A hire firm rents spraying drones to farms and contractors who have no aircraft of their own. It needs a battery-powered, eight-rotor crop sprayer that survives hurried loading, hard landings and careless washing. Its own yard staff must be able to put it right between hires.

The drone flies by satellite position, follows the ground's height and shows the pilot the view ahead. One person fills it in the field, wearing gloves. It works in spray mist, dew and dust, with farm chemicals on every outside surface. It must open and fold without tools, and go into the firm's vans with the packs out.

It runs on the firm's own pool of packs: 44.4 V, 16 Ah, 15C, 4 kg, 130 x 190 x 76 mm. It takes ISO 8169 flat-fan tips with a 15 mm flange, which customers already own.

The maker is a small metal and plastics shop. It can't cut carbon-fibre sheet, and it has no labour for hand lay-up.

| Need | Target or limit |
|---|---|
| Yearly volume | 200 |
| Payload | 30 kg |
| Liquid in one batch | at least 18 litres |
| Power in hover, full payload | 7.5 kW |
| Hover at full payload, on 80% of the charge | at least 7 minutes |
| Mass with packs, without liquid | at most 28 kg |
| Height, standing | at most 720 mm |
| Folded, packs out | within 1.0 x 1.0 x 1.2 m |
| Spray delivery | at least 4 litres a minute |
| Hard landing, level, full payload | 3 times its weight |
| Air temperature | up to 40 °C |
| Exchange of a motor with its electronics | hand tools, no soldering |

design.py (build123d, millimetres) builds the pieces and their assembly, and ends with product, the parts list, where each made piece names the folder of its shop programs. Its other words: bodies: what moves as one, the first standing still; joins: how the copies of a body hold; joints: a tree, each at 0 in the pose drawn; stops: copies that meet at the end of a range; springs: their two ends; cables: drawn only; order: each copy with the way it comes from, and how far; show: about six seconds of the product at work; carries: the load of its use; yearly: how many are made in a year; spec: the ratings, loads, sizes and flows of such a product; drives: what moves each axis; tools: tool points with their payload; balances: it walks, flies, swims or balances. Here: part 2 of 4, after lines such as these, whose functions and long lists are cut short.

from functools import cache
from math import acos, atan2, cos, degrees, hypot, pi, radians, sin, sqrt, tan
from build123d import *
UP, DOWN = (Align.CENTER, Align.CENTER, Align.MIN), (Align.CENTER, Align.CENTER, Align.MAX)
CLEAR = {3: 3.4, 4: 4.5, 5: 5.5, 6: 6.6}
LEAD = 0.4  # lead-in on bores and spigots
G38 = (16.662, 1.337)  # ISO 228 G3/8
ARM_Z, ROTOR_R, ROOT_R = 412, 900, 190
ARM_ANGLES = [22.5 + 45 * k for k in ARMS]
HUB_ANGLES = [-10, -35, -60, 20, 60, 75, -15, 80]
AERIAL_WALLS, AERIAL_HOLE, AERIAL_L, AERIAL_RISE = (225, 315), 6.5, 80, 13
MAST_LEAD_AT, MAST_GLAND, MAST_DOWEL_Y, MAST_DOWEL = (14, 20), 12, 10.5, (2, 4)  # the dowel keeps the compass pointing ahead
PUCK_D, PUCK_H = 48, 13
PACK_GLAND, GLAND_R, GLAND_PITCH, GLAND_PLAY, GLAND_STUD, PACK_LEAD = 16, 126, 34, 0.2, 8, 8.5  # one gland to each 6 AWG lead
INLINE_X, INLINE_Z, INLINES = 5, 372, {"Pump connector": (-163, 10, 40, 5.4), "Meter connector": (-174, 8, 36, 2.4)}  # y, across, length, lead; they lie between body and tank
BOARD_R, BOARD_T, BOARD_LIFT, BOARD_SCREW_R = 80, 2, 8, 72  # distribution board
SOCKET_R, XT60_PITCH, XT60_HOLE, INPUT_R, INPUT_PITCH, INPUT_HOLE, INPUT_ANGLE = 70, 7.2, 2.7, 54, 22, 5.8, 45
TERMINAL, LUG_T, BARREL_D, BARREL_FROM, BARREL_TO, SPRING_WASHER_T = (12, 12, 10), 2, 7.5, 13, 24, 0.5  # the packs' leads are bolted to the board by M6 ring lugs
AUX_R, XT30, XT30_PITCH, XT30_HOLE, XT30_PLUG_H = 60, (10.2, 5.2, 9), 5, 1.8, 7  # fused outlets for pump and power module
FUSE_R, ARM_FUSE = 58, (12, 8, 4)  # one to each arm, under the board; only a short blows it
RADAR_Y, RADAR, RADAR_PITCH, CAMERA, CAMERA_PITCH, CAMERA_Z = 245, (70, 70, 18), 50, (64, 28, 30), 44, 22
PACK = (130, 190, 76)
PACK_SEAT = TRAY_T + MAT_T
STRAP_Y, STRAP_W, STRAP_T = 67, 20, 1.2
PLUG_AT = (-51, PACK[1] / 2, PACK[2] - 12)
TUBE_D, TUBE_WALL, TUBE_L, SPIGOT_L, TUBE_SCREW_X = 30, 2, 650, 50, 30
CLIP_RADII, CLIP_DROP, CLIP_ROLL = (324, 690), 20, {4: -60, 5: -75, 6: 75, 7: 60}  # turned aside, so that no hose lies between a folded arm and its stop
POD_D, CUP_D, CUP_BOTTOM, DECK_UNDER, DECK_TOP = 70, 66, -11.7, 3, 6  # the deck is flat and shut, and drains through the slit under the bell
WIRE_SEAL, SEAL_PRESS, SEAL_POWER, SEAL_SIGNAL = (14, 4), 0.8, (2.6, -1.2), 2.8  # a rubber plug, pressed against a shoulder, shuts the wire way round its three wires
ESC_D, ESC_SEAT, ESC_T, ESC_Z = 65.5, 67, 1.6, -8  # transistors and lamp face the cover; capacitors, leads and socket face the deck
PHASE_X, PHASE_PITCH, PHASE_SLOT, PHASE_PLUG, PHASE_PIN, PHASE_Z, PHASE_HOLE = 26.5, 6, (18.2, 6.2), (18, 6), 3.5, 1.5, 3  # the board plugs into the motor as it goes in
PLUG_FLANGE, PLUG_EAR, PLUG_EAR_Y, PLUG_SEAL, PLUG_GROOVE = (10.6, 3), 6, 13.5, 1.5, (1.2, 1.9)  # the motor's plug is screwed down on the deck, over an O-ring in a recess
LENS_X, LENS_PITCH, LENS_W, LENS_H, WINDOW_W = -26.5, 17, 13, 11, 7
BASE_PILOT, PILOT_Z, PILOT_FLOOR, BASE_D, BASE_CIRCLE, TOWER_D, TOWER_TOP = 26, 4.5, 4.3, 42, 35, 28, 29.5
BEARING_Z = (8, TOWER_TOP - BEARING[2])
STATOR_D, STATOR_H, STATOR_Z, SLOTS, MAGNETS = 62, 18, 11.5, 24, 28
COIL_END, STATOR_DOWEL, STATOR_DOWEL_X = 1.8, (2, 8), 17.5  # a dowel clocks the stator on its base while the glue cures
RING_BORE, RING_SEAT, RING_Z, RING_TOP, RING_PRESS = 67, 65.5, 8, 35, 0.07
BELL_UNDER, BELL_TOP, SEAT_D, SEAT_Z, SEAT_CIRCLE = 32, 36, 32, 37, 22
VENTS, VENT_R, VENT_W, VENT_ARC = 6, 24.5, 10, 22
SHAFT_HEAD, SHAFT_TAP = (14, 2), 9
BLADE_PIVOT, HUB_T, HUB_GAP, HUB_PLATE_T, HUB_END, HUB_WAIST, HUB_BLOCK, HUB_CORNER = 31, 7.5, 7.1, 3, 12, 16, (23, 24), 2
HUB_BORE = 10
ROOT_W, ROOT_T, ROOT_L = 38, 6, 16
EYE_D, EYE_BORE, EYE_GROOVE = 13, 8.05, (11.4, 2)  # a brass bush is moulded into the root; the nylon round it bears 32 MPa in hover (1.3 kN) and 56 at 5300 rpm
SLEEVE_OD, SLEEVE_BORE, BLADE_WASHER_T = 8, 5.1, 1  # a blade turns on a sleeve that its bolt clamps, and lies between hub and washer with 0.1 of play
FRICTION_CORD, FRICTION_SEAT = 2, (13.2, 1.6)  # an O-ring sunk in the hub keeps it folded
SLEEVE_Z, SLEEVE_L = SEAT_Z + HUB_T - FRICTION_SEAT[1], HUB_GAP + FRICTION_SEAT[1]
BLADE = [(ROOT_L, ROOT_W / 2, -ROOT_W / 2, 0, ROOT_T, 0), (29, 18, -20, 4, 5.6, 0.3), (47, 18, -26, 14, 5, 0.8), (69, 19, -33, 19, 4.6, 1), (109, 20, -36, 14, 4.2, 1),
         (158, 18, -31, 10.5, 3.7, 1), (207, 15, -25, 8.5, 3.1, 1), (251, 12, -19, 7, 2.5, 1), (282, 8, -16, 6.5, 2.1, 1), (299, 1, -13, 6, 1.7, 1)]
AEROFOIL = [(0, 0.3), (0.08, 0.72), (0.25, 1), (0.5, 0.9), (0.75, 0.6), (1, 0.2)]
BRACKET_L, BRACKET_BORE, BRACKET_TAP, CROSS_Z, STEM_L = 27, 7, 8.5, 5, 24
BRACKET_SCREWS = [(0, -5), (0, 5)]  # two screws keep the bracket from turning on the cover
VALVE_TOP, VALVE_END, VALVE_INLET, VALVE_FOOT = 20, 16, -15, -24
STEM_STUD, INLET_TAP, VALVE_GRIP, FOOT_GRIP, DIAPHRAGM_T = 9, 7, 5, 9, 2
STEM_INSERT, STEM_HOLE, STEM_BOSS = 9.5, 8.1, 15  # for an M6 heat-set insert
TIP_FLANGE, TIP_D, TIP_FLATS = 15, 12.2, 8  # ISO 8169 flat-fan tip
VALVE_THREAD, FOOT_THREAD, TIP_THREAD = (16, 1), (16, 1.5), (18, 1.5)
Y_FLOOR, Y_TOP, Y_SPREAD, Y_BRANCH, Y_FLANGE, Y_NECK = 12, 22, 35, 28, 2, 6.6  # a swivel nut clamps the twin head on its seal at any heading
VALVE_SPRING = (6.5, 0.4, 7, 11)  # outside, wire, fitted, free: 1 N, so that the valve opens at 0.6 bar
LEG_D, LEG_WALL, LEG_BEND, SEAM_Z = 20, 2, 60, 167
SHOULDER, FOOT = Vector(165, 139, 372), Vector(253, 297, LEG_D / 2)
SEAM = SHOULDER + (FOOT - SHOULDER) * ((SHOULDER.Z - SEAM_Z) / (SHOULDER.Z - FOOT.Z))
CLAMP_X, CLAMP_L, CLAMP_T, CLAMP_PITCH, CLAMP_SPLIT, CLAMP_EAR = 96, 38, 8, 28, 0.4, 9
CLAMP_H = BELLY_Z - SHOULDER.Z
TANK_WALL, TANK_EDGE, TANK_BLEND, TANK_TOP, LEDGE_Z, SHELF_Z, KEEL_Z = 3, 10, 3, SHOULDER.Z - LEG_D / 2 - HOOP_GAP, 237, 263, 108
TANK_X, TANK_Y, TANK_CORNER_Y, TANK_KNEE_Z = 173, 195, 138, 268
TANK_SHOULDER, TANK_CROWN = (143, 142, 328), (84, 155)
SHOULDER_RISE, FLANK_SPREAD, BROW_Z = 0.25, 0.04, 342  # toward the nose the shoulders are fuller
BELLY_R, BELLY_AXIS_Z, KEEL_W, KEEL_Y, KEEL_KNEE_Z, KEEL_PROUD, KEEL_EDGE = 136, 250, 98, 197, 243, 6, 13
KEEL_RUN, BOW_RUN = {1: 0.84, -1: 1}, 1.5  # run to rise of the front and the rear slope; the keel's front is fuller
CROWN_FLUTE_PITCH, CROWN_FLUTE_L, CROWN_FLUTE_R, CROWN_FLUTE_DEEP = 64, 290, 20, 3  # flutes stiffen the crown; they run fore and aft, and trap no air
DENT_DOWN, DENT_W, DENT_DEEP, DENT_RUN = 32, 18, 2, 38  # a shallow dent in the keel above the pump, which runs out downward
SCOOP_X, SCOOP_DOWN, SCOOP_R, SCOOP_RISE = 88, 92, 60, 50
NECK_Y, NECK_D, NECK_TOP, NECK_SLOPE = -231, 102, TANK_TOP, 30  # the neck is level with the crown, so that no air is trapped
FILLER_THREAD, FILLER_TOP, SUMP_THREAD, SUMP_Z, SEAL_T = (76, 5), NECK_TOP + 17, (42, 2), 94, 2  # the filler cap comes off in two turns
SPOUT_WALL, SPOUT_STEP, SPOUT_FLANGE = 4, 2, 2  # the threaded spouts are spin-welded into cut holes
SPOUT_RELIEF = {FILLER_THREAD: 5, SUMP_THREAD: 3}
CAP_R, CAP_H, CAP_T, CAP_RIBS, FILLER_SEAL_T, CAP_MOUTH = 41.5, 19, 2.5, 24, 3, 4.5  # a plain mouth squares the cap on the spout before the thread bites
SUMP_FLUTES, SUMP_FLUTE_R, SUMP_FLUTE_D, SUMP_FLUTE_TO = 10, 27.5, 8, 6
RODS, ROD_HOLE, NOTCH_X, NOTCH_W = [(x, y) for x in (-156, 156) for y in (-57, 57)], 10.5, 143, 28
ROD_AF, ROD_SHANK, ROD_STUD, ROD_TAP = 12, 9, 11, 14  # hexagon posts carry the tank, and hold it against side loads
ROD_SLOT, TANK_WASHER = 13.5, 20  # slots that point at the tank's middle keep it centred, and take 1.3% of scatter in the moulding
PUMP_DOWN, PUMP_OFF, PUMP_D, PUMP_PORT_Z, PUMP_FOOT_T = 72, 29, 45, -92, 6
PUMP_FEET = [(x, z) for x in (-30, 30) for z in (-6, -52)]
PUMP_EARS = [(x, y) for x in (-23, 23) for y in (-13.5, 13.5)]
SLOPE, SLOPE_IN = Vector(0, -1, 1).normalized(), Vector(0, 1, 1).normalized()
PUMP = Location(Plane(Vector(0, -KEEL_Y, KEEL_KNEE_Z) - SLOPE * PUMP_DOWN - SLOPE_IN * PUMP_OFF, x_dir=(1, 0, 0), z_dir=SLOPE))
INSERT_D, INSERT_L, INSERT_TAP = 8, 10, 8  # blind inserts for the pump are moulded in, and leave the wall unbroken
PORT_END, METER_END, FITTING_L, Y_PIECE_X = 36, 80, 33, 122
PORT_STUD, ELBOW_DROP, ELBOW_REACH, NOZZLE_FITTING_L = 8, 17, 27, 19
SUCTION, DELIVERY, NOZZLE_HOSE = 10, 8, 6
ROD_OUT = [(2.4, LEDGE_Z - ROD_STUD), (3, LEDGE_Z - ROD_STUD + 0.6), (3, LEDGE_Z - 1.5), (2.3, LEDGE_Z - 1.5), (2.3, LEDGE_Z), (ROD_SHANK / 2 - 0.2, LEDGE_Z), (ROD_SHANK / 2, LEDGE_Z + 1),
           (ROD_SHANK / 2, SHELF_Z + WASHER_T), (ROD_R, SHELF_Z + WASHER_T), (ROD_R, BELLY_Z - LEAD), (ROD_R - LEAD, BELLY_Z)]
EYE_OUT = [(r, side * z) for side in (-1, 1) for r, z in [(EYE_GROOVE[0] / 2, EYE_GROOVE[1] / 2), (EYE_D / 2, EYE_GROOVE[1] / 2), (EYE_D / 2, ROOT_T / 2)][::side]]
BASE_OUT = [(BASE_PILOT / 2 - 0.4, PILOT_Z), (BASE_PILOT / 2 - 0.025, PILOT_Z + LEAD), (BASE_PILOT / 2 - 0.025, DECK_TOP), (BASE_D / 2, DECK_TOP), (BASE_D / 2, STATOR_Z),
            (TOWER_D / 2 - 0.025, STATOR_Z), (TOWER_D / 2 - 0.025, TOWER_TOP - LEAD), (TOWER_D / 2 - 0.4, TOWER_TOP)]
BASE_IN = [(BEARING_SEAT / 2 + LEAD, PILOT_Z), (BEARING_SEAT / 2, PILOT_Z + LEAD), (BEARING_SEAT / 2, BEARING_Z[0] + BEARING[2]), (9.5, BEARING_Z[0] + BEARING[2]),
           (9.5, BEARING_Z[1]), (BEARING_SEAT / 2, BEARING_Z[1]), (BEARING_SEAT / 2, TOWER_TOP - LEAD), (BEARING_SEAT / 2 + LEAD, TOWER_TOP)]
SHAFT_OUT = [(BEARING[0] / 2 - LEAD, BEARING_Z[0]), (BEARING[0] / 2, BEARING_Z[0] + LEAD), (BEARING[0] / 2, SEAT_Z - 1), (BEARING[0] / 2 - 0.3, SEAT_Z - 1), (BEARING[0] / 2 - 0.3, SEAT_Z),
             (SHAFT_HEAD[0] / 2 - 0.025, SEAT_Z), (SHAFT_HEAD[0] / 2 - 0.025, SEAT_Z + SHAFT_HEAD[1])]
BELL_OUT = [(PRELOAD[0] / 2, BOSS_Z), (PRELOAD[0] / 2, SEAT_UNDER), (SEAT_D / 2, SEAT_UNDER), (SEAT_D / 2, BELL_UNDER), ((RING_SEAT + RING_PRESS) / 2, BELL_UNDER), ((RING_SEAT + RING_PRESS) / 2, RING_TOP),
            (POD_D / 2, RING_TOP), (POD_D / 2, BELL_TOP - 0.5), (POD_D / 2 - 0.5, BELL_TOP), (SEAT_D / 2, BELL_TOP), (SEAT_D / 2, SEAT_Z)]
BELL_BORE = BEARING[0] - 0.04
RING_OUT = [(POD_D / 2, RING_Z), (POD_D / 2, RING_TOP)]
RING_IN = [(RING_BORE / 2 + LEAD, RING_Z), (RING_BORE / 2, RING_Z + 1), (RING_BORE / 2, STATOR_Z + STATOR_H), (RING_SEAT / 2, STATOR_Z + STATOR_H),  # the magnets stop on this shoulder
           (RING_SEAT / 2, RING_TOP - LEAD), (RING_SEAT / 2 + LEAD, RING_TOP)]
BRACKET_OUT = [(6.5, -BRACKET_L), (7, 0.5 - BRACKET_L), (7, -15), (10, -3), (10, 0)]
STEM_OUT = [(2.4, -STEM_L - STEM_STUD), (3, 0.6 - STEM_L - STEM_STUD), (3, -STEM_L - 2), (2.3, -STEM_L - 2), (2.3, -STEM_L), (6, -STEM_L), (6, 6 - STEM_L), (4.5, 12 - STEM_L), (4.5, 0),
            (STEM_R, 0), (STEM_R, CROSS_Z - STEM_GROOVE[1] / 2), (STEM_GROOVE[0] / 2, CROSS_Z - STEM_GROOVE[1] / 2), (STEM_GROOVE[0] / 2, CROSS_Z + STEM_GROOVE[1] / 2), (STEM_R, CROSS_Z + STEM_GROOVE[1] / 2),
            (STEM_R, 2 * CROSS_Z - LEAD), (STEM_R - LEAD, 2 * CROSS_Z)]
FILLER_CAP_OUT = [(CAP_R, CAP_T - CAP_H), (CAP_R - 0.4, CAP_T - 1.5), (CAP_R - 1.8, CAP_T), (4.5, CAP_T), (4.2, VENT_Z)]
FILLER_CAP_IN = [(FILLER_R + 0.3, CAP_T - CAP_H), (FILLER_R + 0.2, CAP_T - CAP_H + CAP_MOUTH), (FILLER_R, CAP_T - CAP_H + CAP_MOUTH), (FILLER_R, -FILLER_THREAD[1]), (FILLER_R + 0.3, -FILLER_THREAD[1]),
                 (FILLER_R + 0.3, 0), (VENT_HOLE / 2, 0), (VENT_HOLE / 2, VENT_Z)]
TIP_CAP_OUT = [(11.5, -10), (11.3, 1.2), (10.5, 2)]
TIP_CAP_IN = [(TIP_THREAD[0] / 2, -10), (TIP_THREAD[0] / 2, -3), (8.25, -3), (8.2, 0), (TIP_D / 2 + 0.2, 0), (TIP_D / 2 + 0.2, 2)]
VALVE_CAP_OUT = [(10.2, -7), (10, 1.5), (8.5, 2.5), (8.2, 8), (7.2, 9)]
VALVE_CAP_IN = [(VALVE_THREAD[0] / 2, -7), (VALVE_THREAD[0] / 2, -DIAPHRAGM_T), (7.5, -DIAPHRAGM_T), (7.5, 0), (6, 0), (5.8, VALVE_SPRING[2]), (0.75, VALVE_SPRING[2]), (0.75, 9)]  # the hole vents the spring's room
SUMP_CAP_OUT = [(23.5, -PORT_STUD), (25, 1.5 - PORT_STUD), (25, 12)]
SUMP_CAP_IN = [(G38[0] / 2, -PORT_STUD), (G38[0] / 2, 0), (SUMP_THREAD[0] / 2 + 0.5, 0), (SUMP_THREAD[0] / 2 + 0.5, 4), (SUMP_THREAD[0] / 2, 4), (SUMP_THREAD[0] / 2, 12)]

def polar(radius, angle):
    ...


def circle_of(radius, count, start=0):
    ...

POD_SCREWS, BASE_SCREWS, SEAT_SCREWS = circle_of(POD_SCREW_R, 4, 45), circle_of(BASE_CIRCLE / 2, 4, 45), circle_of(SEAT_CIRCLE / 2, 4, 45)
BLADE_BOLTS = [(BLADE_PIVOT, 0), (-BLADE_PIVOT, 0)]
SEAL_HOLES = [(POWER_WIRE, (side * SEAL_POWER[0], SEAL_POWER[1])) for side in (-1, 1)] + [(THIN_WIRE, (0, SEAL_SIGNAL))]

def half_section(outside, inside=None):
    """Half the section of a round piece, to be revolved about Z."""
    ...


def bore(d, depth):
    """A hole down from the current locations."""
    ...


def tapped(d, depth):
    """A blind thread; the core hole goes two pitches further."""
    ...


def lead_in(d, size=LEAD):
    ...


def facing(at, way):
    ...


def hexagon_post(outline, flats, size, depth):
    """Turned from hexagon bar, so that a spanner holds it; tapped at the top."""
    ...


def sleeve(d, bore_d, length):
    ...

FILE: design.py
def make_wire_seal():
    """y is upward in the arm. Its seat squeezes it onto the wires, which are threaded through before they get their connectors."""
    with BuildPart() as seal:
        Cylinder((WIRE_SEAL[0] + SEAL_PRESS) / 2, WIRE_SEAL[1], align=UP)
        for d, place in SEAL_HOLES:
            with Locations(place):
                Hole(d / 2)
    return seal.part


def lens_room():
    with BuildPart() as room:
        with BuildSketch(Plane.XY.offset(2)):
            SlotCenterToCenter(LENS_PITCH, WINDOW_W - 2.4, rotation=90)
        extrude(amount=1 - LENS_H, taper=2)
    return room.part


def make_lens():
    """Hangs under z = 0; its spigot stands in the pod cover's window."""
    with BuildPart() as lens:
        with BuildSketch():
            SlotCenterToCenter(LENS_PITCH, LENS_W, rotation=90)
        extrude(amount=-LENS_H, taper=4)
        fillet(lens.faces().sort_by(Axis.Z)[0].edges(), 4)
        with BuildSketch():
            SlotCenterToCenter(LENS_PITCH, WINDOW_W - 0.1, rotation=90)
        extrude(amount=2, taper=1)
        add(lens_room(), mode=Mode.SUBTRACT)
    return lens.part


def make_motor_base():
    with BuildPart() as base:
        revolve(half_section(BASE_OUT, BASE_IN), Axis.Z)
        with Locations(*BASE_SCREWS):
            Hole(2)
        with Locations((STATOR_DOWEL_X, 0)):
            Hole(STATOR_DOWEL[0] / 2 - 0.01)
    return base.part


def make_motor_shaft():
    with BuildPart() as shaft:
        revolve(half_section(SHAFT_OUT), Axis.Z)
        with Locations(facing((0, 0, BEARING_Z[0]), (0, 0, -1))):
            tapped(4, SHAFT_TAP)
    return shaft.part


def make_bell():
    with BuildPart() as bell:
        revolve(half_section(BELL_OUT), Axis.Z)
        with Locations((0, 0, SEAT_Z)):
            bore(BELL_BORE, SEAT_Z)
            lead_in(BELL_BORE)
            with Locations(*SEAT_SCREWS):
                bore(3, SEAT_Z)
        with BuildSketch():
            for k in range(VENTS):
                SlotArc(Edge.make_circle(VENT_R, start_angle=360 * k / VENTS, end_angle=360 * k / VENTS + VENT_ARC), VENT_W)
        extrude(amount=SEAT_Z, dir=(0, 0, 1), mode=Mode.SUBTRACT)
    return bell.part


def make_flux_ring():
    with BuildPart() as ring:
        revolve(half_section(RING_OUT, RING_IN), Axis.Z)
    return ring.part


def hub_outline():
    lean = degrees(acos((HUB_WAIST - HUB_END) / BLADE_PIVOT))
    (wx, wy), (ex, ey) = polar(HUB_WAIST, lean), polar(HUB_END, lean)
    with BuildSketch() as sketch:
        Circle(HUB_WAIST)
        with Locations(*BLADE_BOLTS):
            Circle(HUB_END)
        upper = [(BLADE_PIVOT + ex, ey), (wx, wy), (-wx, wy), (-BLADE_PIVOT - ex, ey)]
        Polygon(*upper, *[(-x, -y) for x, y in upper], align=None)
    return sketch.sketch


def make_hub():
    with BuildPart() as hub:
        extrude(hub_outline(), HUB_T)
        with BuildSketch(Plane.XY.offset(HUB_T)):
            RectangleRounded(*HUB_BLOCK, HUB_CORNER)
        extrude(amount=HUB_GAP)
        for d, places in ((HUB_BORE, [(0, 0)]), (CLEAR[3], SEAT_SCREWS), (5, BLADE_BOLTS)):
            with Locations(*places):
                Hole(d / 2)
        with Locations(*[(x, y, HUB_T) for x, y in BLADE_BOLTS]):
            bore(*FRICTION_SEAT)
        with Locations(facing((0, 0, 0), (0, 0, -1))):  # centres on the shaft's head
            bore(SHAFT_HEAD[0], SHAFT_HEAD[1] + 0.5)
            lead_in(SHAFT_HEAD[0])
    return hub.part


def make_hub_plate():
    with BuildPart() as plate:
        extrude(hub_outline(), HUB_PLATE_T)
        for d, places in ((HUB_BORE, [(0, 0)]), (CLEAR[3], SEAT_SCREWS), (5.2, BLADE_BOLTS)):
            with Locations(*places):
                Hole(d / 2)
    return plate.part


def make_pivot_sleeve():
    return sleeve(SLEEVE_OD, SLEEVE_BORE, SLEEVE_L)


def make_blade_bush():
    with BuildPart() as bush:
        revolve(half_section(EYE_OUT), Axis.Z)
        Hole(EYE_BORE / 2)
    return bush.part


def blade_line(row, side):
    """Points along the back (1), the middle (0) or the face (-1) of a blade's section, from the leading edge."""
    x, lead, trail, angle, thick, share = row
    points = []
    for u, full in AEROFOIL:
        y = lead + (trail - lead) * u
        camber = share * 0.14 * (lead - trail) * u * (1 - u)
        points.append(Vector(x, y, y * tan(radians(angle)) + camber + side * max(thick * (1 - share * (1 - full)), 1) / 2))
    return points


def blade_section(row):
    back, face = blade_line(row, 1), blade_line(row, -1)
    along = [u for u, _ in AEROFOIL]
    return Face(Wire([Edge.make_spline(back, parameters=along), Edge.make_line(back[-1], face[-1]), Edge.make_spline(face, parameters=along), Edge.make_line(face[0], back[0])]))


@cache
def make_blade_ccw():
    with BuildPart() as blade:
        with BuildSketch():
            Circle(ROOT_W / 2)
            Rectangle(ROOT_L, ROOT_W, align=(Align.MIN, Align.CENTER))
        extrude(amount=ROOT_T / 2, both=True)
        revolve(half_section(EYE_OUT), Axis.Z, mode=Mode.SUBTRACT)
        loft([blade_section(row) for row in BLADE])
    return blade.part


def make_blade_cw():
    with BuildPart() as blade:
        add(make_blade_ccw())
        mirror(about=Plane.XZ, mode=Mode.REPLACE)
    return blade.part


# ================================================================ nozzle
def make_nozzle_bracket():
    with BuildPart() as bracket:
        revolve(half_section(BRACKET_OUT), Axis.Z)
        with Locations(*BRACKET_SCREWS):
            tapped(3, BRACKET_TAP)
        with Locations(facing((0, 0, -BRACKET_L), (0, 0, -1))):
            bore(BRACKET_BORE, 2 * CROSS_Z + 1)
        with Locations(facing((BRACKET_OUT[1][0], 0, CROSS_Z - BRACKET_L), (1, 0, 0))):
            bore(4, BRACKET_OUT[1][0])
    return bracket.part


def make_nozzle_stem():
    return make_round(STEM_OUT)


def round_body(outline, way, inside=None):
    """A round body (radius, distance) about the axis that points this way from the origin."""
    with BuildPart() as body:
        revolve(half_section(outline, inside), Axis.Z)
    return facing((0, 0, 0), way) * body.part


def valve_bores():
    """The inlet runs through a tube to a seat under the diaphragm."""
    chamber = round_body([(5.6, -3), (5.9, VALVE_END)], (1, 0, 0), [(3.6, -3), (3.3, VALVE_END)]) + round_body([(1.7, -3), (2, VALVE_END)], (1, 0, 0))
    inlet = round_body([(1.7, 3), (2, -VALVE_INLET - INLET_TAP - 2), (2.5, -VALVE_INLET - INLET_TAP - 2), (2.5, -VALVE_INLET)], (-1, 0, 0))
    outlet = round_body([(2.4, 4.4), (2.5, 9), (4.4, 11), (4.8, -VALVE_FOOT)], (0, 0, -1))
    stud = round_body([(STEM_HOLE / 2, VALVE_TOP - STEM_INSERT - 1.5), (STEM_HOLE / 2, VALVE_TOP)], (0, 0, 1))
    return {"+X": chamber, "-X": inlet, "-Z": outlet, "+Z": stud}


def make_valve_body(tap=True):
    with BuildPart() as body:
        add(round_body([(5.8, VALVE_INLET), (5.8, -7), (VALVE_THREAD[0] / 2, -5), (VALVE_THREAD[0] / 2, VALVE_END)], (1, 0, 0)))
        add(round_body([(FOOT_THREAD[0] / 2, VALVE_FOOT), (FOOT_THREAD[0] / 2, -13), (5.2, -8), (5.2, 6.5), (STEM_BOSS / 2, 10), (STEM_BOSS / 2, VALVE_TOP)], (0, 0, 1)))
        for core in valve_bores().values():
            add(core, mode=Mode.SUBTRACT)
        if tap:
            with Locations(facing((VALVE_INLET, 0, 0), (-1, 0, 0))):
                bore(6, INLET_TAP)
    return body.part


Y_WAYS = [Vector(side * sin(radians(Y_SPREAD)), 0, -cos(radians(Y_SPREAD))) for side in (-1, 1)]


def make_y_head():
    with BuildPart() as head:
        add(round_body([(4, -5), (7.6, -2), (7.6, 4), (Y_NECK, 6), (Y_NECK, Y_FLOOR - Y_FLANGE), (7.9, Y_FLOOR - Y_FLANGE), (7.9, Y_FLOOR)], (0, 0, 1)))
        for way in Y_WAYS:
            add(round_body([(6.6, 0), (6.9, 15), (TIP_THREAD[0] / 2, 19), (TIP_THREAD[0] / 2, Y_BRANCH)], way))
        add(round_body([(4.8, -2), (5.2, Y_FLOOR)], (0, 0, 1)), mode=Mode.SUBTRACT)
        for way in Y_WAYS:
            add(round_body([(3.9, 0), (4.4, 16), (6, 20), (6.2, Y_BRANCH)], way), mode=Mode.SUBTRACT)
    return head.part


def ribs(radius, count, d, z, height):
    """Grip ribs that taper upward like the skirt they stand on."""
    with Locations((0, 0, z)):
        with PolarLocations(radius, count):
            Cone(d / 2, d / 2 - 0.025 * height, height, align=UP)


def make_swivel_nut():
    """Captive on the twin head's neck, in the head's coordinates."""
    lip, seat, r = Y_FLOOR - 5, Y_FLOOR - Y_FLANGE, FOOT_THREAD[0] / 2
    with BuildPart() as nut:
        revolve(half_section([(8.5, lip), (11, seat), (11, Y_TOP)], [(Y_NECK + 0.1, lip), (Y_NECK + 0.1, seat), (r, seat), (r, Y_TOP)]), Axis.Z)
        ribs(10.8, 8, 2.2, Y_FLOOR, Y_TOP - Y_FLOOR - 1)
    return nut.part


def make_tip_cap():
    """z = 0 is its floor, which draws the tip onto the gasket."""
    with BuildPart() as cap:
        revolve(half_section(TIP_CAP_OUT, TIP_CAP_IN), Axis.Z)
        ribs(11.2, 2, 3.4, -10, 10)
    return cap.part


def make_valve_cap():
    """z = 0 is the shoulder that clamps the diaphragm's rim."""
    with BuildPart() as cap:
        revolve(half_section(VALVE_CAP_OUT, VALVE_CAP_IN), Axis.Z)
        ribs(9.9, 6, 2.2, -7, 8)
    return cap.part


def make_valve_spring():
    return sleeve(VALVE_SPRING[0], VALVE_SPRING[0] - 2 * VALVE_SPRING[1], VALVE_SPRING[2])


# ================================================================ landing gear
def bent_tube(corners):
    with BuildPart() as tube:
        with BuildLine() as path:
            FilletPolyline(*corners, radius=LEG_BEND)
        with BuildSketch(Plane(corners[0], z_dir=corners[1] - corners[0])):
            Circle(LEG_D / 2)
            Circle(LEG_D / 2 - LEG_WALL, mode=Mode.SUBTRACT)
        sweep(path=path.wire())
    return tube.part


HOOP = [Vector(side * p.X, p.Y, p.Z) for side, p in ((1, SEAM), (1, SHOULDER), (-1, SHOULDER), (-1, SEAM))]
SKID = [Vector(p.X, side * p.Y, p.Z) for side, p in ((1, SEAM), (1, FOOT), (-1, FOOT), (-1, SEAM))]


def make_hoop():
    return bent_tube(HOOP)


def make_skid():
    return bent_tube(SKID)


def make_leg_saddle():
    """The tube lies along X. The standoffs' studs enter from above, the cap's screws from below."""
    with BuildPart() as saddle:
        with BuildSketch(Plane.YZ):
            with Locations((0, CLAMP_SPLIT)):
                Rectangle(CLAMP_L, CLAMP_H - CLAMP_SPLIT, align=(Align.CENTER, Align.MIN))
            Circle(LEG_D / 2, mode=Mode.SUBTRACT)
        extrude(amount=CLAMP_T / 2, both=True)
        with GridLocations(0, CLAMP_PITCH, 1, 2):
            Hole(2)
    return saddle.part


def make_leg_cap():
    with BuildPart() as cap:
        with BuildSketch(Plane.YZ) as profile:
            Rectangle(CLAMP_L, 2 * CLAMP_EAR)
            Circle(LEG_D / 2 + 3)
            split(bisect_by=Plane.XZ.offset(CLAMP_SPLIT), keep=Keep.TOP)
            fillet(profile.vertices().filter_by(lambda v: abs(hypot(v.X, v.Y) - LEG_D / 2 - 3) < 0.01), 2)
            Circle(LEG_D / 2, mode=Mode.SUBTRACT)
        extrude(amount=CLAMP_T / 2, both=True)
        with GridLocations(0, CLAMP_PITCH, 1, 2):
            Hole(CLEAR[4] / 2)
    return cap.part


# ================================================================ tank
def faceted(faces, edge, inset):
    """The convex body behind these faces (point, outward way), with rounded edges."""
    with BuildPart() as core:
        Box(ROTOR_R, ROTOR_R, ROTOR_R)
        for point, way in faces:
            way = Vector(way).normalized()
            split(bisect_by=Plane(Vector(point) - way * edge, z_dir=way), keep=Keep.BOTTOM)
        offset(amount=edge - inset)
    return core.part


def tank_neck(inset):
    with BuildPart() as neck:
        with BuildSketch(Plane.XY.offset(LEDGE_Z - 40)):
            SlotCenterPoint((0, NECK_Y / 2), (0, NECK_Y), NECK_D - 2 * inset)
        extrude(amount=NECK_TOP - inset - LEDGE_Z + 40)
        under = Vector(0, -sin(radians(NECK_SLOPE)), -cos(radians(NECK_SLOPE)))
        split(bisect_by=Plane(Vector(0, -KEEL_Y, KEEL_KNEE_Z + 5) - under * inset, z_dir=under), keep=Keep.BOTTOM)
        split(bisect_by=Plane.XZ.offset(TANK_CORNER_Y))
        fillet([e for e in neck.edges() if e.center().Y < -TANK_CORNER_Y - 1 and abs(e.tangent_at(0).Z) < 0.99], TANK_EDGE - inset)
    return neck.part

def keel_dent(inset):
    top = Plane(Vector(0, -KEEL_Y, KEEL_KNEE_Z) - SLOPE * DENT_DOWN + SLOPE_IN * DENT_DEEP, x_dir=(1, 0, 0), z_dir=SLOPE_IN)
    with BuildPart(top.location * Rot(-degrees(atan2(DENT_DEEP, DENT_RUN)), 0, 0)) as dent:
        with Locations((0, -inset, inset)):
            Box(DENT_W + 2 * inset, 1.5 * DENT_RUN, DENT_W, align=(Align.CENTER, Align.MIN, Align.MAX))
        fillet(dent.edges(), TANK_BLEND + inset)
    return dent.part


def crown_flute(inset):
    with BuildPart() as flute:
        with BuildSketch():
            SlotOverall(CROWN_FLUTE_L + 2 * inset, 2 * (CROWN_FLUTE_R + inset), rotation=90)
            split(bisect_by=Plane.YZ)
        revolve(axis=Axis.Y)
    return flute.part


@cache
def tank_form(inset):
    """The tank's outside (inset 0), or the room in it."""
    sx, sy, sz = TANK_SHOULDER
    brow = {1: BROW_Z, -1: sz}
    body = [((0, 0, LEDGE_Z), (0, 0, -1)), ((0, 0, TANK_TOP), (0, 0, 1))]
    keel, slopes = [((0, 0, KEEL_Z), (0, 0, -1)), ((0, 0, TANK_KNEE_Z), (0, 0, 1))], []
    for s in (1, -1):
        body += [((s * TANK_X, 0, LEDGE_Z), (s, 0, 0.02)), ((s * sx, -sy, sz), (s, -FLANK_SPREAD, (TANK_X - sx) / (sz - TANK_KNEE_Z))),
                 ((s * sx, -sy, sz), (s * (TANK_TOP - sz) / (sx - TANK_CROWN[0]), -SHOULDER_RISE, 1)),
                 ((0, s * TANK_Y, LEDGE_Z), (0, s, 0.03)), ((0, s * TANK_Y, brow[s]), (0, s * (TANK_TOP - sz), TANK_Y - TANK_CROWN[1]))]
        body += [face for q in (1, -1) for face in (((s * TANK_X, q * TANK_CORNER_Y, LEDGE_Z), (s, q, 0.16)), ((s * sx, q * sy, brow[q]), (s, q, 1.9)))]
        under = Vector(0, s, -KEEL_RUN[s]).normalized()
        slopes += [(Vector(0, s * KEEL_Y, KEEL_KNEE_Z) - under * KEEL_PROUD, under)]
        keel += [((s * KEEL_W / 2, 0, KEEL_KNEE_Z), (s, 0, -0.02)), ((0, s * KEEL_Y, KEEL_KNEE_Z), (0, s, 0.3))]
    keel += [((0, -KEEL_Y, KEEL_KNEE_Z), slopes[1][1]), ((0, KEEL_Y - KEEL_RUN[1] * (KEEL_KNEE_Z - KEEL_Z), KEEL_Z), (0, 1, -BOW_RUN)), ((0, KEEL_Y, KEEL_KNEE_Z), (0, 1, -0.03))]
    with BuildPart() as belly:
        with Locations((0, 0, BELLY_AXIS_Z)):
            Cylinder(BELLY_R - inset, 3 * KEEL_Y, rotation=(90, 0, 0))
        for point, way in slopes:
            split(bisect_by=Plane(point - way * inset, z_dir=way), keep=Keep.BOTTOM)
        split(bisect_by=Plane.XY.offset(LEDGE_Z + 7.5), keep=Keep.BOTTOM)
        fillet(belly.edges().filter_by(GeomType.ELLIPSE), 3.2 * TANK_EDGE - inset)
    with BuildPart() as tank:
        add(faceted(body + slopes, TANK_EDGE, inset))
        add(belly.part)
        for s in (1, -1):  # a shallow scoop on each side of the neck
            way = Vector(0, -cos(radians(SCOOP_RISE)), sin(radians(SCOOP_RISE)))
            tip = slopes[1][0] + Vector(s * SCOOP_X, 0, 0) - SLOPE * SCOOP_DOWN
            with Locations(facing(tip + Vector(0, -way.Z, way.Y) * SCOOP_R, way)):
                Cylinder(SCOOP_R + inset, 2 * KEEL_Y, mode=Mode.SUBTRACT)
        add(faceted(keel, KEEL_EDGE, inset))
        add(tank_neck(inset))
        add(keel_dent(inset), mode=Mode.SUBTRACT)
        with Locations((0, 0, TANK_TOP + CROWN_FLUTE_R - CROWN_FLUTE_DEEP)):
            with GridLocations(CROWN_FLUTE_PITCH, 0, 2, 1):
                add(crown_flute(inset), mode=Mode.SUBTRACT)
        fillet(nearest(tank, [(s * NECK_D / 2, -TANK_Y, (TANK_KNEE_Z + sz) / 2) for s in (1, -1)]), TANK_BLEND + inset)
        fillet(nearest(tank, [slopes[0][0] + Vector(s * KEEL_W / 2, -KEEL_RUN[1] * KEEL_W / 2, -KEEL_W / 2) for s in (1, -1)]), TANK_BLEND + inset)
        if inset:  # the powder rounds the ledge's seam on the inside
            fillet(nearest(tank, [(s * (BELLY_R - inset), 0, LEDGE_Z + inset) for s in (1, -1)]), inset)
        with BuildSketch(Plane.XY.offset(SHELF_Z - inset)):  # notches for the hanger rods
            with Locations(*[(x / abs(x) * (NOTCH_X + NOTCH_W), y) for x, y in RODS]):
                RectangleRounded(2 * NOTCH_W + 2 * inset, NOTCH_W + 2 * inset, TANK_EDGE + inset)
        notches = extrude(amount=TANK_TOP - SHELF_Z, mode=Mode.PRIVATE)
        add(fillet_below(notches, TANK_BLEND + inset), mode=Mode.SUBTRACT)
        fillet(nearest(tank, [(x / abs(x) * TANK_X, y, SHELF_Z) for x, y in RODS]), 5 - inset)
        with BuildSketch():
            with Locations(*[Pos(x, y) * Rot(0, 0, degrees(atan2(y, x))) for x, y in RODS]):
                SlotOverall(ROD_SLOT + 2 * inset, ROD_HOLE + 2 * inset)
        extrude(amount=SHELF_Z + 1, mode=Mode.SUBTRACT)
        fillet(nearest(tank, [(x, y, z) for x, y in RODS for z in (LEDGE_Z + inset, SHELF_Z - inset)]), 1.2)
    return tank.part


def nearest(part, points):
    return [min(part.edges(), key=lambda edge: edge.distance_to(point)) for point in points]


def fillet_below(bodies, radius):
    return [solid.fillet(radius, solid.faces().sort_by(Axis.Z)[0].edges()) for solid in bodies.solids()]


SPOUTS = {"Filler spout": (Pos(0, NECK_Y, NECK_TOP), FILLER_THREAD, FILLER_TOP - NECK_TOP), "Sump spout": (facing((0, 0, KEEL_Z), (0, 0, -1)), SUMP_THREAD, KEEL_Z - SUMP_Z)}
PUMP_SEATS = [PUMP * facing((x, PUMP_OFF, z), (0, -1, 0)) for x, z in PUMP_FEET]


def insert_boss(wall):
    """The room of a pump insert, or the plastic that covers it."""
    with BuildPart() as boss:
        Cylinder(INSERT_D / 2 + wall, INSERT_L + wall, align=DOWN)
        fillet(boss.faces().sort_by(Axis.Z)[0].edges(), 1 + wall)
        if wall:  # the powder fills the corner at its root
            Cone(INSERT_D / 2 + wall, INSERT_D / 2 + 2.5 * wall, 1.5 * wall, align=DOWN)
    return boss.part


def make_tank():
    with BuildPart() as tank:
        add(tank_form(0))
        add(tank_form(TANK_WALL) - [seat * insert_boss(TANK_WALL) for seat in PUMP_SEATS], mode=Mode.SUBTRACT)
        for place, (d, _), _ in SPOUTS.values():
            with Locations(place):
                bore(d - 2 * SPOUT_STEP, 2 * TANK_WALL)
        with Locations(*PUMP_SEATS):
            add(insert_boss(0), mode=Mode.SUBTRACT)
    return tank.part


def make_hanger_rod():
    """Stands at its height in the machine. The tank's washer seats on its shoulder, and doesn't crush the plastic."""
    return hexagon_post(ROD_OUT, ROD_AF, 6, ROD_TAP)


def spout_outlines(name):
    """Outside and inside; z = 0 is the flange's face on the tank."""
    _, (d, pitch), length = SPOUTS[name]
    r, pilot, neck, start = d / 2, d / 2 - SPOUT_STEP - 0.1, d / 2 - 0.6 * pitch - 0.3, SPOUT_FLANGE + SPOUT_RELIEF[d, pitch]
    outside = [(pilot, -TANK_WALL), (pilot, 0), (r + 3, 0), (r + 3, SPOUT_FLANGE), (neck, SPOUT_FLANGE), (neck, start), (r, start), (r, length - pitch / 2), (r - pitch / 2, length)]
    return outside, [(r - SPOUT_WALL - pitch / 2, z) for z in (-TANK_WALL, length)]


def make_filler_spout():
    return make_round(*spout_outlines("Filler spout"))


def make_sump_spout():
    return make_round(*spout_outlines("Sump spout"))


def make_filler_cap():
    """z = 0 is the face that bears on the gasket."""
    with BuildPart() as cap:
        revolve(half_section(FILLER_CAP_OUT, FILLER_CAP_IN), Axis.Z)
        ribs(CAP_R - 0.3, CAP_RIBS, 3, CAP_T - CAP_H, CAP_H - 2)
    return cap.part


def make_filler_gasket():
    return sleeve(FILLER_THREAD[0] - 0.6, FILLER_THREAD[0] - 14, FILLER_SEAL_T)


def make_sump_cap():
    with BuildPart() as cap:
        revolve(half_section(SUMP_CAP_OUT, SUMP_CAP_IN), Axis.Z)
        with Locations(*[(x, y, SUMP_FLUTE_TO) for x, y in circle_of(SUMP_FLUTE_R, SUMP_FLUTES)]):
            bore(SUMP_FLUTE_D, SUMP_FLUTE_TO + PORT_STUD)
    return cap.part


# ================================================================ bought parts
HEADS = {"ISO4762": {3: (5.5, 3), 4: (7, 4), 5: (8.5, 5), 6: (10, 6)}, "ISO7380": {3: (5.7, 1.65), 4: (7.6, 2.2), 5: (9.5, 2.75), 6: (10.5, 3.3)}, "ISO10642": {3: (6.72, 1.86), 4: (8.96, 2.48)}}
KEYS = {"ISO4762": {3: 2.5, 4: 3, 5: 4, 6: 5}, **dict.fromkeys(("ISO7380", "ISO10642"), {3: 2, 4: 2.5, 5: 3, 6: 4})}
GROMMET = (9, 16, 1.5)  # bore, flange and its thickness
GLANDS = {MAST_GLAND: (15, 15, 17), PACK_GLAND: (19, 17, 22)}  # across flats, height, lock nut across flats


def make_screw(standard, d, length):
    across, high = HEADS[standard][d]
    r, tip = across / 2, [(0.38 * d, -length), (d / 2, 0.12 * d - length)]
    head = {"ISO4762": [(d / 2, 0), (r, 0), (r, 0.9 * high), (0.9 * r, high)], "ISO7380": [(d / 2, 0), (r, 0), (r, 0.15 * high), (0.8 * r, 0.65 * high), (0.45 * r, high)],
            "ISO10642": [(d / 2, -high), (r, 0)]}[standard]
    with BuildPart() as screw:
        revolve(half_section(tip + head), Axis.Z)
        with BuildSketch(Plane.XY.offset(head[-1][1])):
            RegularPolygon(KEYS[standard][d] / 2, 6, major_radius=False)
        extrude(amount=-0.6 * high, mode=Mode.SUBTRACT)
    return screw.part


def make_hexagon(flats, high, bore_d, collar=0):
    """A nut; a lock nut has the collar of its nylon ring."""
    with BuildPart() as nut:
        with BuildSketch():
            RegularPolygon(flats / 2, 6, major_radius=False)
        extrude(amount=high)
        if collar:
            with Locations((0, 0, high)):
                Cone(0.47 * flats, 0.4 * flats, collar, align=UP)
        Hole(bore_d / 2)
    return nut.part


def make_round(outside, inside=None):
    with BuildPart() as piece:
        revolve(half_section(outside, inside), Axis.Z)
    return piece.part


def make_o_ring(bore_d, cord):
    with BuildPart() as ring:
        Torus((bore_d + cord) / 2, cord / 2)
    return ring.part


def make_pad(length, width, thick):
    with BuildPart() as pad:
        Box(length, width, thick, align=UP)
    return pad.part


def make_grommet(hole, panel):
    """The panel reaches down from z = 0."""
    bore_d, across, flange = GROMMET
    with BuildPart() as grommet:
        with Locations((0, 0, flange / 2), (0, 0, -panel - flange / 2)):
            Cylinder(across / 2, flange)
        fillet(grommet.edges(), 0.4 * flange)
        Cylinder(hole / 2, panel, align=DOWN)
        Hole(bore_d / 2)
        fillet([e for e in grommet.edges().filter_by(GeomType.CIRCLE) if abs(e.radius - bore_d / 2) < 0.01], 0.2 * flange)
    return grommet.part


def make_gland(size, lead):
    """Drawn tight on its lead; the panel reaches down from z = 0."""
    flats, high, _ = GLANDS[size]
    with BuildPart() as gland:
        revolve(half_section([(size / 2, -GLAND_STUD), (size / 2, 0), (flats / 2, 0), (flats / 2, high - 4), (flats / 2 - 1, high - 1.5), (flats / 2 - 3, high)]), Axis.Z)
        for z, length in ((1, 3), (6, high - 11)):
            with BuildSketch(Plane.XY.offset(z)):
                RegularPolygon(flats / 2 + 0.05, 6, major_radius=False)
            extrude(amount=length)
        Hole(lead / 2)
        bore(size - 4, GLAND_STUD)
    return gland.part


def make_phase_socket():
    """Its face is at z = 0; funnels lead the pins in."""
    depth = PHASE_Z - ESC_Z - ESC_T
    with BuildPart() as socket:
        with BuildSketch():
            SlotOverall(*PHASE_PLUG, rotation=90)
        extrude(amount=-depth)
        with GridLocations(0, PHASE_PITCH, 1, 3):
            bore(PHASE_PIN, depth - 0.4)
            lead_in(PHASE_PIN, 0.6)
    return socket.part


def make_phase_plug():
    """Its face is at z = 0."""
    seat, pin = DECK_TOP - PHASE_Z, PHASE_Z - ESC_Z - ESC_T - 0.9
    with BuildPart() as plug:
        with BuildSketch():
            SlotOverall(*PHASE_PLUG, rotation=90)
        extrude(amount=seat)
        chamfer(plug.faces().sort_by(Axis.Z)[0].edges(), LEAD)
        with BuildSketch(Plane.XY.offset(seat)):
            SlotCenterToCenter(2 * PHASE_PITCH, PLUG_FLANGE[0], rotation=90)
            SlotCenterToCenter(2 * PLUG_EAR_Y, PLUG_EAR, rotation=90)
            with GridLocations(0, 2 * PLUG_EAR_Y, 1, 2):
                Circle(1.5, mode=Mode.SUBTRACT)
        extrude(amount=PLUG_FLANGE[1])
        with GridLocations(0, PHASE_PITCH, 1, 3):
            add(make_round([(PHASE_PIN / 2 - 0.6, -pin), (PHASE_PIN / 2, 1 - pin), (PHASE_PIN / 2, STATOR_Z - COIL_END - PHASE_Z)]))
    return plug.part


def make_plug_seal():
    """An O-ring as it lies round the neck of the motor's plug."""
    with BuildPart() as ring:
        with BuildSketch(mode=Mode.PRIVATE) as path:
            SlotOverall(*[size + PLUG_SEAL for size in PHASE_PLUG], rotation=90)
        line = path.sketch.wire()
        with BuildSketch(Plane(line @ 0, z_dir=line % 0)):
            Circle(PLUG_SEAL / 2)
        sweep(path=line)
    return ring.part


def make_dowel(d, length):
    return make_round([(0.4 * d, 0), (d / 2, 0.1 * d), (d / 2, length - 0.1 * d), (0.4 * d, length)])


def make_pack_terminal():
    """Stands on the board at z = 0; its spigot is soldered in."""
    with BuildPart() as terminal:
        Box(*TERMINAL, align=UP)
        Cylinder(INPUT_HOLE / 2 - 0.05, BOARD_T, align=DOWN)
        with Locations((0, 0, TERMINAL[2])):
            bore(6, TERMINAL[2] - 0.8)
    return terminal.part


def make_arm_fuse():
    """Its end caps are soldered to the board at z = 0."""
    length, width, high = ARM_FUSE
    with BuildPart() as fuse:
        with Locations((0, 0, 0.2)):
            Box(length - 2, width - 0.4, high - 0.4, align=UP)
        with GridLocations(length - 3, 0, 2, 1):
            Box(3, width, high, align=UP)
    return fuse.part


def make_ring_lug():
    """The palm's back lies on z = 0; the lead leaves along +x."""
    with BuildPart() as lug:
        with BuildSketch():
            SlotCenterPoint((1, 0), (0, 0), TERMINAL[0])
            Rectangle(BARREL_FROM + 2, BARREL_D - 2, align=(Align.MIN, Align.CENTER))
            Circle(3.2, mode=Mode.SUBTRACT)
        extrude(amount=LUG_T)
        with Locations((0, 0, BARREL_D / 2)):
            add(round_body([(BARREL_D / 2 - 0.6, BARREL_FROM - 2), (BARREL_D / 2, BARREL_FROM), (BARREL_D / 2, BARREL_TO)], (1, 0, 0)))
            add(round_body([(BARREL_D / 2 - 1, BARREL_FROM), (BARREL_D / 2 - 1, BARREL_TO)], (1, 0, 0)), mode=Mode.SUBTRACT)
    return lug.part


def make_xt30(socket):
    """Amass XT30UPB upright board socket, or the lead's plug; the chamfers on one side key them. They meet at z = 0."""
    with BuildPart() as body:
        with BuildSketch() as shell:
            Rectangle(*XT30[:2])
            chamfer(shell.vertices().group_by(Axis.X)[-1], 1.5)
        extrude(amount=-XT30[2] if socket else XT30_PLUG_H)
        with BuildSketch() as nose:
            Rectangle(XT30[0] - 1.6, XT30[1] - 1.6)
            chamfer(nose.vertices().group_by(Axis.X)[-1], 1)
        extrude(amount=-5.5, mode=Mode.SUBTRACT if socket else Mode.ADD)
    return body.part


def make_inline(name):
    """A sealed plug and its socket, mated, on their lead."""
    _, d, length, lead = INLINES[name]
    half = [(lead / 2 + 0.8, 0), (d / 2, 7), (d / 2, length / 2 - 0.5), (d / 2 - 0.5, length / 2 - 0.5)]
    return make_round(half + [(r, length - z) for r, z in half[::-1]], [(lead / 2, 0), (lead / 2, length)])


def make_tank_insert():
    with BuildPart() as insert:
        add(insert_boss(0))
        bore(4, INSERT_TAP)
    return insert.part


def make_board_post():
    with BuildPart() as post:
        Cylinder(3.25, BOARD_LIFT, align=UP)
        chamfer(post.edges().filter_by(GeomType.CIRCLE), 0.44)
        with BuildSketch():
            RegularPolygon(2.75, 6, major_radius=False, rotation=30)
        extrude(amount=BOARD_LIFT, mode=Mode.INTERSECT)
        Hole(1.5)
    return post.part


def make_cable_bush(hole, length):
    """A nylon liner for a bored hole; its flange lies on z = 0."""
    r = hole / 2
    return make_round([(r - 0.3, -length), (r, 1 - length), (r, 0), (r + 1.5, 0), (r + 1.5, 1)], [(r - 0.6, -length), (r - 0.6, 0.2), (r, 1)])


def make_stator():
    with BuildPart() as stator:
        with BuildSketch(Plane.XY.offset(STATOR_Z)):
            Circle(STATOR_D / 2 - 10)
            with PolarLocations(STATOR_D / 2 - 6, SLOTS):
                Rectangle(11, 2.4)
            with PolarLocations(STATOR_D / 2 - 0.75, SLOTS):
                Rectangle(1.2, 6)
            Circle(TOWER_D / 2, mode=Mode.SUBTRACT)
        extrude(amount=STATOR_H)
        with Locations((0, 0, STATOR_Z + STATOR_H / 2)):  # the coils
            with PolarLocations(STATOR_D / 2 - 5.3, SLOTS):
                Box(7, 5.4, STATOR_H + 2 * COIL_END)
        with Locations((STATOR_DOWEL_X, 0)):
            Hole(STATOR_DOWEL[0] / 2 + 0.03)
    return stator.part


def make_magnet_set():
    with BuildPart() as magnets:
        with BuildSketch(Plane.XY.offset(STATOR_Z)):
            Circle(RING_BORE / 2 - 0.04)
            Circle(STATOR_D / 2 + 0.4, mode=Mode.SUBTRACT)
            with PolarLocations(STATOR_D / 2 + 0.4, MAGNETS):  # gaps in the carrier between the magnets
                Rectangle(2.6, 1.2, mode=Mode.SUBTRACT)
        extrude(amount=STATOR_H)
    return magnets.part


def make_module(size):
    """A cased electronic unit, with a row of sockets in each of its sides at -x and +x."""
    with BuildPart() as case:
        with BuildSketch():
            RectangleRounded(*size[:2], 3)
        extrude(amount=size[2])
        chamfer(case.faces().sort_by(Axis.Z)[-1].edges(), 1)
        with Locations((0, 0, size[2] / 2)):
            with GridLocations(size[0], size[1] / 5, 2, 4):
                Box(4, size[1] / 7, 4, mode=Mode.SUBTRACT)
    return case.part


def make_xt60(socket):
    """Amass XT60PW board socket, or the lead's plug; the chamfers on one side key them. x runs from the socket's pins."""
    with BuildPart() as body:
        with BuildSketch(Plane.YZ.offset(-3 if socket else 14)) as shell:
            Rectangle(15.6, 8.2, align=(Align.CENTER, Align.MIN))
            chamfer(shell.vertices().group_by(Axis.X)[-1], 2.4)
        extrude(amount=17 if socket else 9)
        with BuildSketch(Plane.YZ.offset(14)) as nose:
            with Locations((0, 4.1)):
                Rectangle(13.4, 6)
            chamfer(nose.vertices().group_by(Axis.X)[-1], 1.8)
        extrude(amount=-7.5, mode=Mode.SUBTRACT if socket else Mode.ADD)
    return body.part


def make_puck():
    with BuildPart() as puck:
        Cylinder(PUCK_D / 2, PUCK_H, align=UP)
        fillet(puck.faces().sort_by(Axis.Z)[-1].edges(), 9)
        fillet(puck.faces().sort_by(Axis.Z)[0].edges(), 3)
    return puck.part


def make_aerial():
    """Its nut screws on the SMA socket and clamps the side wall; z points outward."""
    with BuildPart() as aerial:
        revolve(half_section([(4.5, 0), (4.5, 10), (3.5, 11), (3.5, 14)]), Axis.Z)
        with Locations((0, 0, 14)):
            Sphere(3.8)
        with Locations(Location((0, 0, 14), (-AERIAL_RISE, 0, 0))):
            Cone(3, 2.2, AERIAL_L, align=UP)
        Cylinder(3.175, 8, align=UP, mode=Mode.SUBTRACT)
    return aerial.part


def make_radar():
    with BuildPart() as radar:
        with BuildSketch():
            RectangleRounded(*RADAR[:2], 8)
        extrude(amount=-RADAR[2])
        chamfer(radar.faces().sort_by(Axis.Z)[0].edges(), 3)
        with GridLocations(RADAR_PITCH, 0, 2, 1):
            bore(3, 8)
    return radar.part


def make_camera():
    """Looks along z: a lens between two floodlights."""
    with BuildPart() as camera:
        with BuildSketch():
            RectangleRounded(*CAMERA[:2], 8)
        extrude(amount=CAMERA[2])
        with Locations((0, 0, CAMERA[2])):
            Cylinder(8, 5, align=UP)
            with GridLocations(CAMERA_PITCH - 4, 0, 2, 1):
                Cone(5, 9, 4, align=DOWN, mode=Mode.SUBTRACT)
        with GridLocations(CAMERA_PITCH, 0, 2, 1):
            Cylinder(1.5, 8, align=UP, mode=Mode.SUBTRACT)
    return camera.part


def make_pack():
    """Ribbed foot at -y; handle, gauge and socket at +y."""
    w, length, h = PACK
    with BuildPart() as pack:
        with BuildSketch(Plane.XZ):
            with Locations((0, h / 2)):
                RectangleRounded(w, h, 3)
        extrude(amount=length / 2, both=True)
        with BuildSketch(Plane.XZ.offset(length / 2).shift_origin((0, -length / 2, h / 2))):
            Rectangle(w - 5, h - 5)
            with GridLocations(0, h / 4, 1, 3):
                Rectangle(w, 1.6, mode=Mode.SUBTRACT)
            with GridLocations(w / 2 - 4, 0, 2, 1):
                for turn in (-45, 45):
                    Rectangle(w, 1.6, rotation=turn, mode=Mode.SUBTRACT)
        extrude(amount=-2, mode=Mode.SUBTRACT)
        with BuildSketch(Plane.XY.offset(0.4 * h)) as handle:
            with Locations((0, length / 2)):
                Trapezoid(w - 8, 24, 55, align=(Align.CENTER, Align.MIN))
                fillet(handle.vertices().group_by(Axis.Y)[-1], 10)
                Trapezoid(w - 44, 14, 60, align=(Align.CENTER, Align.MIN), mode=Mode.SUBTRACT)
        extrude(amount=14)
        with BuildSketch(Plane.XZ.offset(-length / 2 - 24)):  # the grip's ribs are arrows that point to its middle
            for side in (-1, 1):
                with Locations(*[(side * x, 0.4 * h + 7) for x in (4, 14, 24)]):
                    Polygon((0, 0), (side * 5, 8), (side * 8.5, 8), (side * 3.5, 0), (side * 8.5, -8), (side * 5, -8), align=None)
        extrude(amount=2, mode=Mode.SUBTRACT)
        with BuildSketch(Plane.XZ.offset(-length / 2)):
            with Locations((22, PLUG_AT[2] + 1)):
                RectangleRounded(58, 12, 3)
            with Locations((4, 13)):
                SlotOverall(40, 14)
            with Locations((44, PLUG_AT[2] + 1)):
                Circle(4, mode=Mode.SUBTRACT)
            with Locations((14, PLUG_AT[2] + 1)):
                with GridLocations(8, 0, 4, 1):
                    Rectangle(4, 7, mode=Mode.SUBTRACT)
            with Locations((4, 13)):
                with GridLocations(9, 0, 3, 1):
                    Circle(2.5, mode=Mode.SUBTRACT)
            with Locations((-27, PLUG_AT[2] + 1), (-28, 20)):  # vent slits
                with GridLocations(4, 0, 5, 1):
                    Rectangle(1.6, 12)
        extrude(amount=1.5, mode=Mode.SUBTRACT)
        with Locations(PLUG_AT):
            Box(16, 20, 11, mode=Mode.SUBTRACT)
    return pack.part


def make_pack_plug():
    with BuildPart() as plug:
        with BuildSketch(Plane.XZ):
            RectangleRounded(21, 22, 3)
        extrude(amount=-14)
        Box(16, 20, 11)
    return plug.part


def make_strap():
    with BuildPart() as strap:
        with BuildSketch(Plane.XZ):
            with Locations((0, (PACK[2] + PACK_SEAT) / 2)):
                RectangleRounded(PACK[0] + 2 * STRAP_T, PACK[2] + PACK_SEAT + 2 * STRAP_T, STRAP_T)
                Rectangle(PACK[0], PACK[2] + PACK_SEAT, mode=Mode.SUBTRACT)
        extrude(amount=STRAP_W / 2, both=True)
        with Locations((0, 0, PACK[2] + PACK_SEAT + STRAP_T)):  # buckle
            Box(18, STRAP_W + 6, 3, align=UP)
    return strap.part


def make_hose_clip():
    with BuildPart() as clip:
        with BuildSketch(Plane.YZ):
            Circle(TUBE_D / 2 + 1.2)
            SlotCenterPoint((0, -CLIP_DROP / 2), (0, -CLIP_DROP), 9.4)
            Circle(TUBE_D / 2, mode=Mode.SUBTRACT)
            with Locations((0, -CLIP_DROP)):
                Circle(3.3, mode=Mode.SUBTRACT)
        extrude(amount=3.5, both=True)
    return clip.part


def make_spray_tip():
    with BuildPart() as tip:
        revolve(half_section([(TIP_FLANGE / 2, 0), (TIP_FLANGE / 2, 2), (TIP_D / 2, 2), (TIP_D / 2, 7), (3.5, 9)], [(2, 0), (2, 6), (0.6, 7.5), (0.6, 9)]), Axis.Z)
        with Locations((0, 0, 9)):
            Box(1.2, TIP_FLANGE, 3.6, mode=Mode.SUBTRACT)  # the fan's slit
            with GridLocations(TIP_FLATS + 4, 0, 2, 1):  # flats by which the fan is aimed
                Box(4, TIP_FLANGE, 9, mode=Mode.SUBTRACT)
    return tip.part


def make_screen(d, rim, thick, high):
    """A rubber rim that seals, round a perforated basket."""
    with BuildPart() as screen:
        revolve(half_section([(d / 2, 0), (d / 2, thick), (d / 2 - rim, thick), (d / 2 - rim - 0.5, high)], [(d / 2 - rim - 1, 0), (d / 2 - rim - 1.4, high - 0.6), (0, high - 0.6), (0, high)]), Axis.Z)
        with PolarLocations((d / 2 - rim) / 2.2, 5):
            Hole((d / 2 - rim) / 6)
        with Locations((0, 0, (thick + high) / 2)):
            with PolarLocations(d / 2 - rim - 1, 6):
                Box(4, (d / 2 - rim) / 2, high - thick - 3, mode=Mode.SUBTRACT)
    return screen.part


def make_push_in(hose):
    """Straight fitting with its sealing ring: an M6 stud for 6 hose, a G3/8 nut for larger hose."""
    stud = hose == NOZZLE_HOSE
    flats, r, length, deep = (12, 5.9, NOZZLE_FITTING_L, 17) if stud else (19, hose / 2 + 1.9, FITTING_L, 20)
    with BuildPart() as fitting:
        with BuildSketch():
            RegularPolygon(flats / 2, 6, major_radius=False)
        extrude(amount=4 if stud else 12)
        revolve(half_section([(r, 0), (r, length - 2.5), (hose / 2 + 1, length - 2.5), (hose / 2 + 1, length - 1.5), (hose / 2 + 2.2, length - 1.5), (hose / 2 + 2.2, length)]), Axis.Z)
        if stud:
            Cylinder(3, 5, align=DOWN)
        else:
            Cylinder(G38[0] / 2, PORT_STUD, align=UP, mode=Mode.SUBTRACT)
        Hole(hose / 2 - 1.5)
        with Locations((0, 0, length)):
            bore(hose + 0.2, deep)
    return fitting.part


def make_branch(ways, hoses, length):
    """A push-in Y piece or tee."""
    with BuildPart() as branch:
        Sphere(max(hoses) / 2 + 3.5)
        for way, hose in zip(ways, hoses):
            add(round_body([(hose / 2 + 2.5, 0), (hose / 2 + 2.5, length - 3), (hose / 2 + 1.2, length - 3), (hose / 2 + 1.2, length - 1.5), (hose / 2 + 2.8, length - 1.5), (hose / 2 + 2.8, length)], way))
        Sphere(max(hoses) / 2 + 0.5, mode=Mode.SUBTRACT)
        for way, hose in zip(ways, hoses):
            add(round_body([(hose / 2 + 0.1, 0), (hose / 2 + 0.1, length)], way), mode=Mode.SUBTRACT)
    return branch.part


def make_sump_elbow():
    with BuildPart() as elbow:
        with BuildSketch():
            RegularPolygon(10, 6, major_radius=False)
        extrude(amount=-6)
        Cylinder(G38[0] / 2, PORT_STUD, align=UP)
        Cylinder(8, ELBOW_DROP, align=DOWN)
        with Locations((0, 0, -ELBOW_DROP)):
            Sphere(9)
            add(round_body([(8.8, 0), (8.8, ELBOW_REACH - 3), (7, ELBOW_REACH - 3), (7, ELBOW_REACH)], (1, 0, 0)))
            add(round_body([(3.8, 0), (3.8, 6), (5.1, 6), (5.1, ELBOW_REACH)], (1, 0, 0)), mode=Mode.SUBTRACT)
        with Locations((0, 0, PORT_STUD)):
            bore(7, PORT_STUD + ELBOW_DROP + 3)
    return elbow.part


def pump_flange(z, hole):
    with BuildSketch(Plane.XY.offset(z)) as sketch:
        Circle(PUMP_D / 2 + 0.5)
        with Locations(*PUMP_EARS):
            Circle(5.5)
            Circle(hole / 2, mode=Mode.SUBTRACT)
    return sketch.sketch


def make_pump_motor():
    """z runs up the tank's slope from the end cap, y into the tank."""
    with BuildPart() as motor:
        revolve(half_section([(PUMP_D / 2, -64), (PUMP_D / 2, -3)], [(4.05, -64), (4.05, -60), (16, -60), (16, -3)]), Axis.Z)
        with BuildSketch(Plane.XZ.offset(-PUMP_OFF)):
            with Locations((0, (PUMP_FEET[0][1] + PUMP_FEET[1][1]) / 2)):
                Rectangle(40, PUMP_FEET[0][1] - PUMP_FEET[1][1])
            with Locations(*[(0, z) for _, z in PUMP_FEET[:2]]):
                SlotCenterToCenter(-2 * PUMP_FEET[0][0], 15)
            with Locations(*PUMP_FEET):
                Circle(CLEAR[4] / 2, mode=Mode.SUBTRACT)
        extrude(amount=PUMP_FOOT_T)
        extrude(pump_flange(-64, 4), -5)
        with Locations((0, 0, -64)):
            bore(23, 5)
        with Locations((0, PUMP_D / 2 - 1, -32)):
            Box(24, 6, 48)
    return motor.part


def make_pump_end_cap():
    return make_round([(16, -6), (16, -3), (PUMP_D / 2, -3), (PUMP_D / 2, -1), (PUMP_D / 2 - 1, 0), (9, 0), (8, 4)], [(4.05, -6), (4.05, 2), (0, 2), (0, 4)])


def make_pump_rotor():
    with BuildPart() as rotor:
        revolve(half_section([(4, -72), (4, -59.9), (15.5, -56), (15.5, -16), (7, -14), (7, -6.1), (4, -6.1), (4, 1.5)]), Axis.Z)
        with Locations((1.5, 0, -68.6)):
            Cylinder(9, 9)  # the eccentric that works the diaphragm
    return rotor.part


def make_pump_head():
    with BuildPart() as head:
        extrude(pump_flange(-69, CLEAR[4]), -5)
        with BuildSketch(Plane.XY.offset(-74)):
            RectangleRounded(38, 40, 9)
        extrude(amount=-40)
        with Locations((0, 0, -114)):
            Cylinder(12, 8, align=DOWN)
            with GridLocations(28, 28, 2, 2):
                Cylinder(3, 2.5, align=DOWN)
        with Locations((0, 0, -69)):
            bore(23, 5)
        with Locations(facing((0, 0, PUMP_PORT_Z), (1, 0, 0))):
            Cylinder(G38[0] / 2, 2 * PORT_END)
            Hole(4)
    return head.part


def make_flow_meter():
    """On the pump's outlet, in the pump's coordinates."""
    middle = (PORT_END + METER_END) / 2 - 4
    with BuildPart() as meter:
        with BuildSketch(Plane.YZ.offset(PORT_END - 14)):
            RegularPolygon(10, 6, major_radius=False)
        extrude(amount=16)
        add(round_body([(9, PORT_END), (9, METER_END - 8), (G38[0] / 2, METER_END - 8), (G38[0] / 2, METER_END)], (1, 0, 0)))
        with BuildSketch(Plane.XZ):
            with Locations((middle, 4)):
                RectangleRounded(29, 29, 4)
        extrude(amount=12, both=True)
        with Locations(facing((middle, -12, 4), (0, -1, 0))):
            Cylinder(9, 2, align=UP)
            with GridLocations(22, 22, 2, 2):
                Cylinder(2.2, 1.5, align=UP)
        add(round_body([(G38[0] / 2, 0), (G38[0] / 2, PORT_END), (4, PORT_END), (4, METER_END)], (1, 0, 0)), mode=Mode.SUBTRACT)
    return meter.part


# ================================================================ places
FLIP = Rot(180, 0, 0)
TO_X, TO_MINUS_X, TO_Y, TO_MINUS_Y = Rot(0, 90, 0), Rot(0, -90, 0), Rot(-90, 0, 0), Rot(90, 0, 0)
ROOTS = [Rot(0, 0, a) * Pos(ROOT_R, 0, ARM_Z) for a in ARM_ANGLES]
PODS = [Rot(0, 0, a) * Pos(ROTOR_R, 0, ARM_Z) for a in ARM_ANGLES]
ROTORS = [pod * Rot(0, 0, hub - a) for pod, hub, a in zip(PODS, HUB_ANGLES, ARM_ANGLES)]
BLADE_SEATS = [[rotor * Rot(0, 0, turn) * Pos(BLADE_PIVOT, 0, 0) for turn in (0, 180)] for rotor in ROTORS]
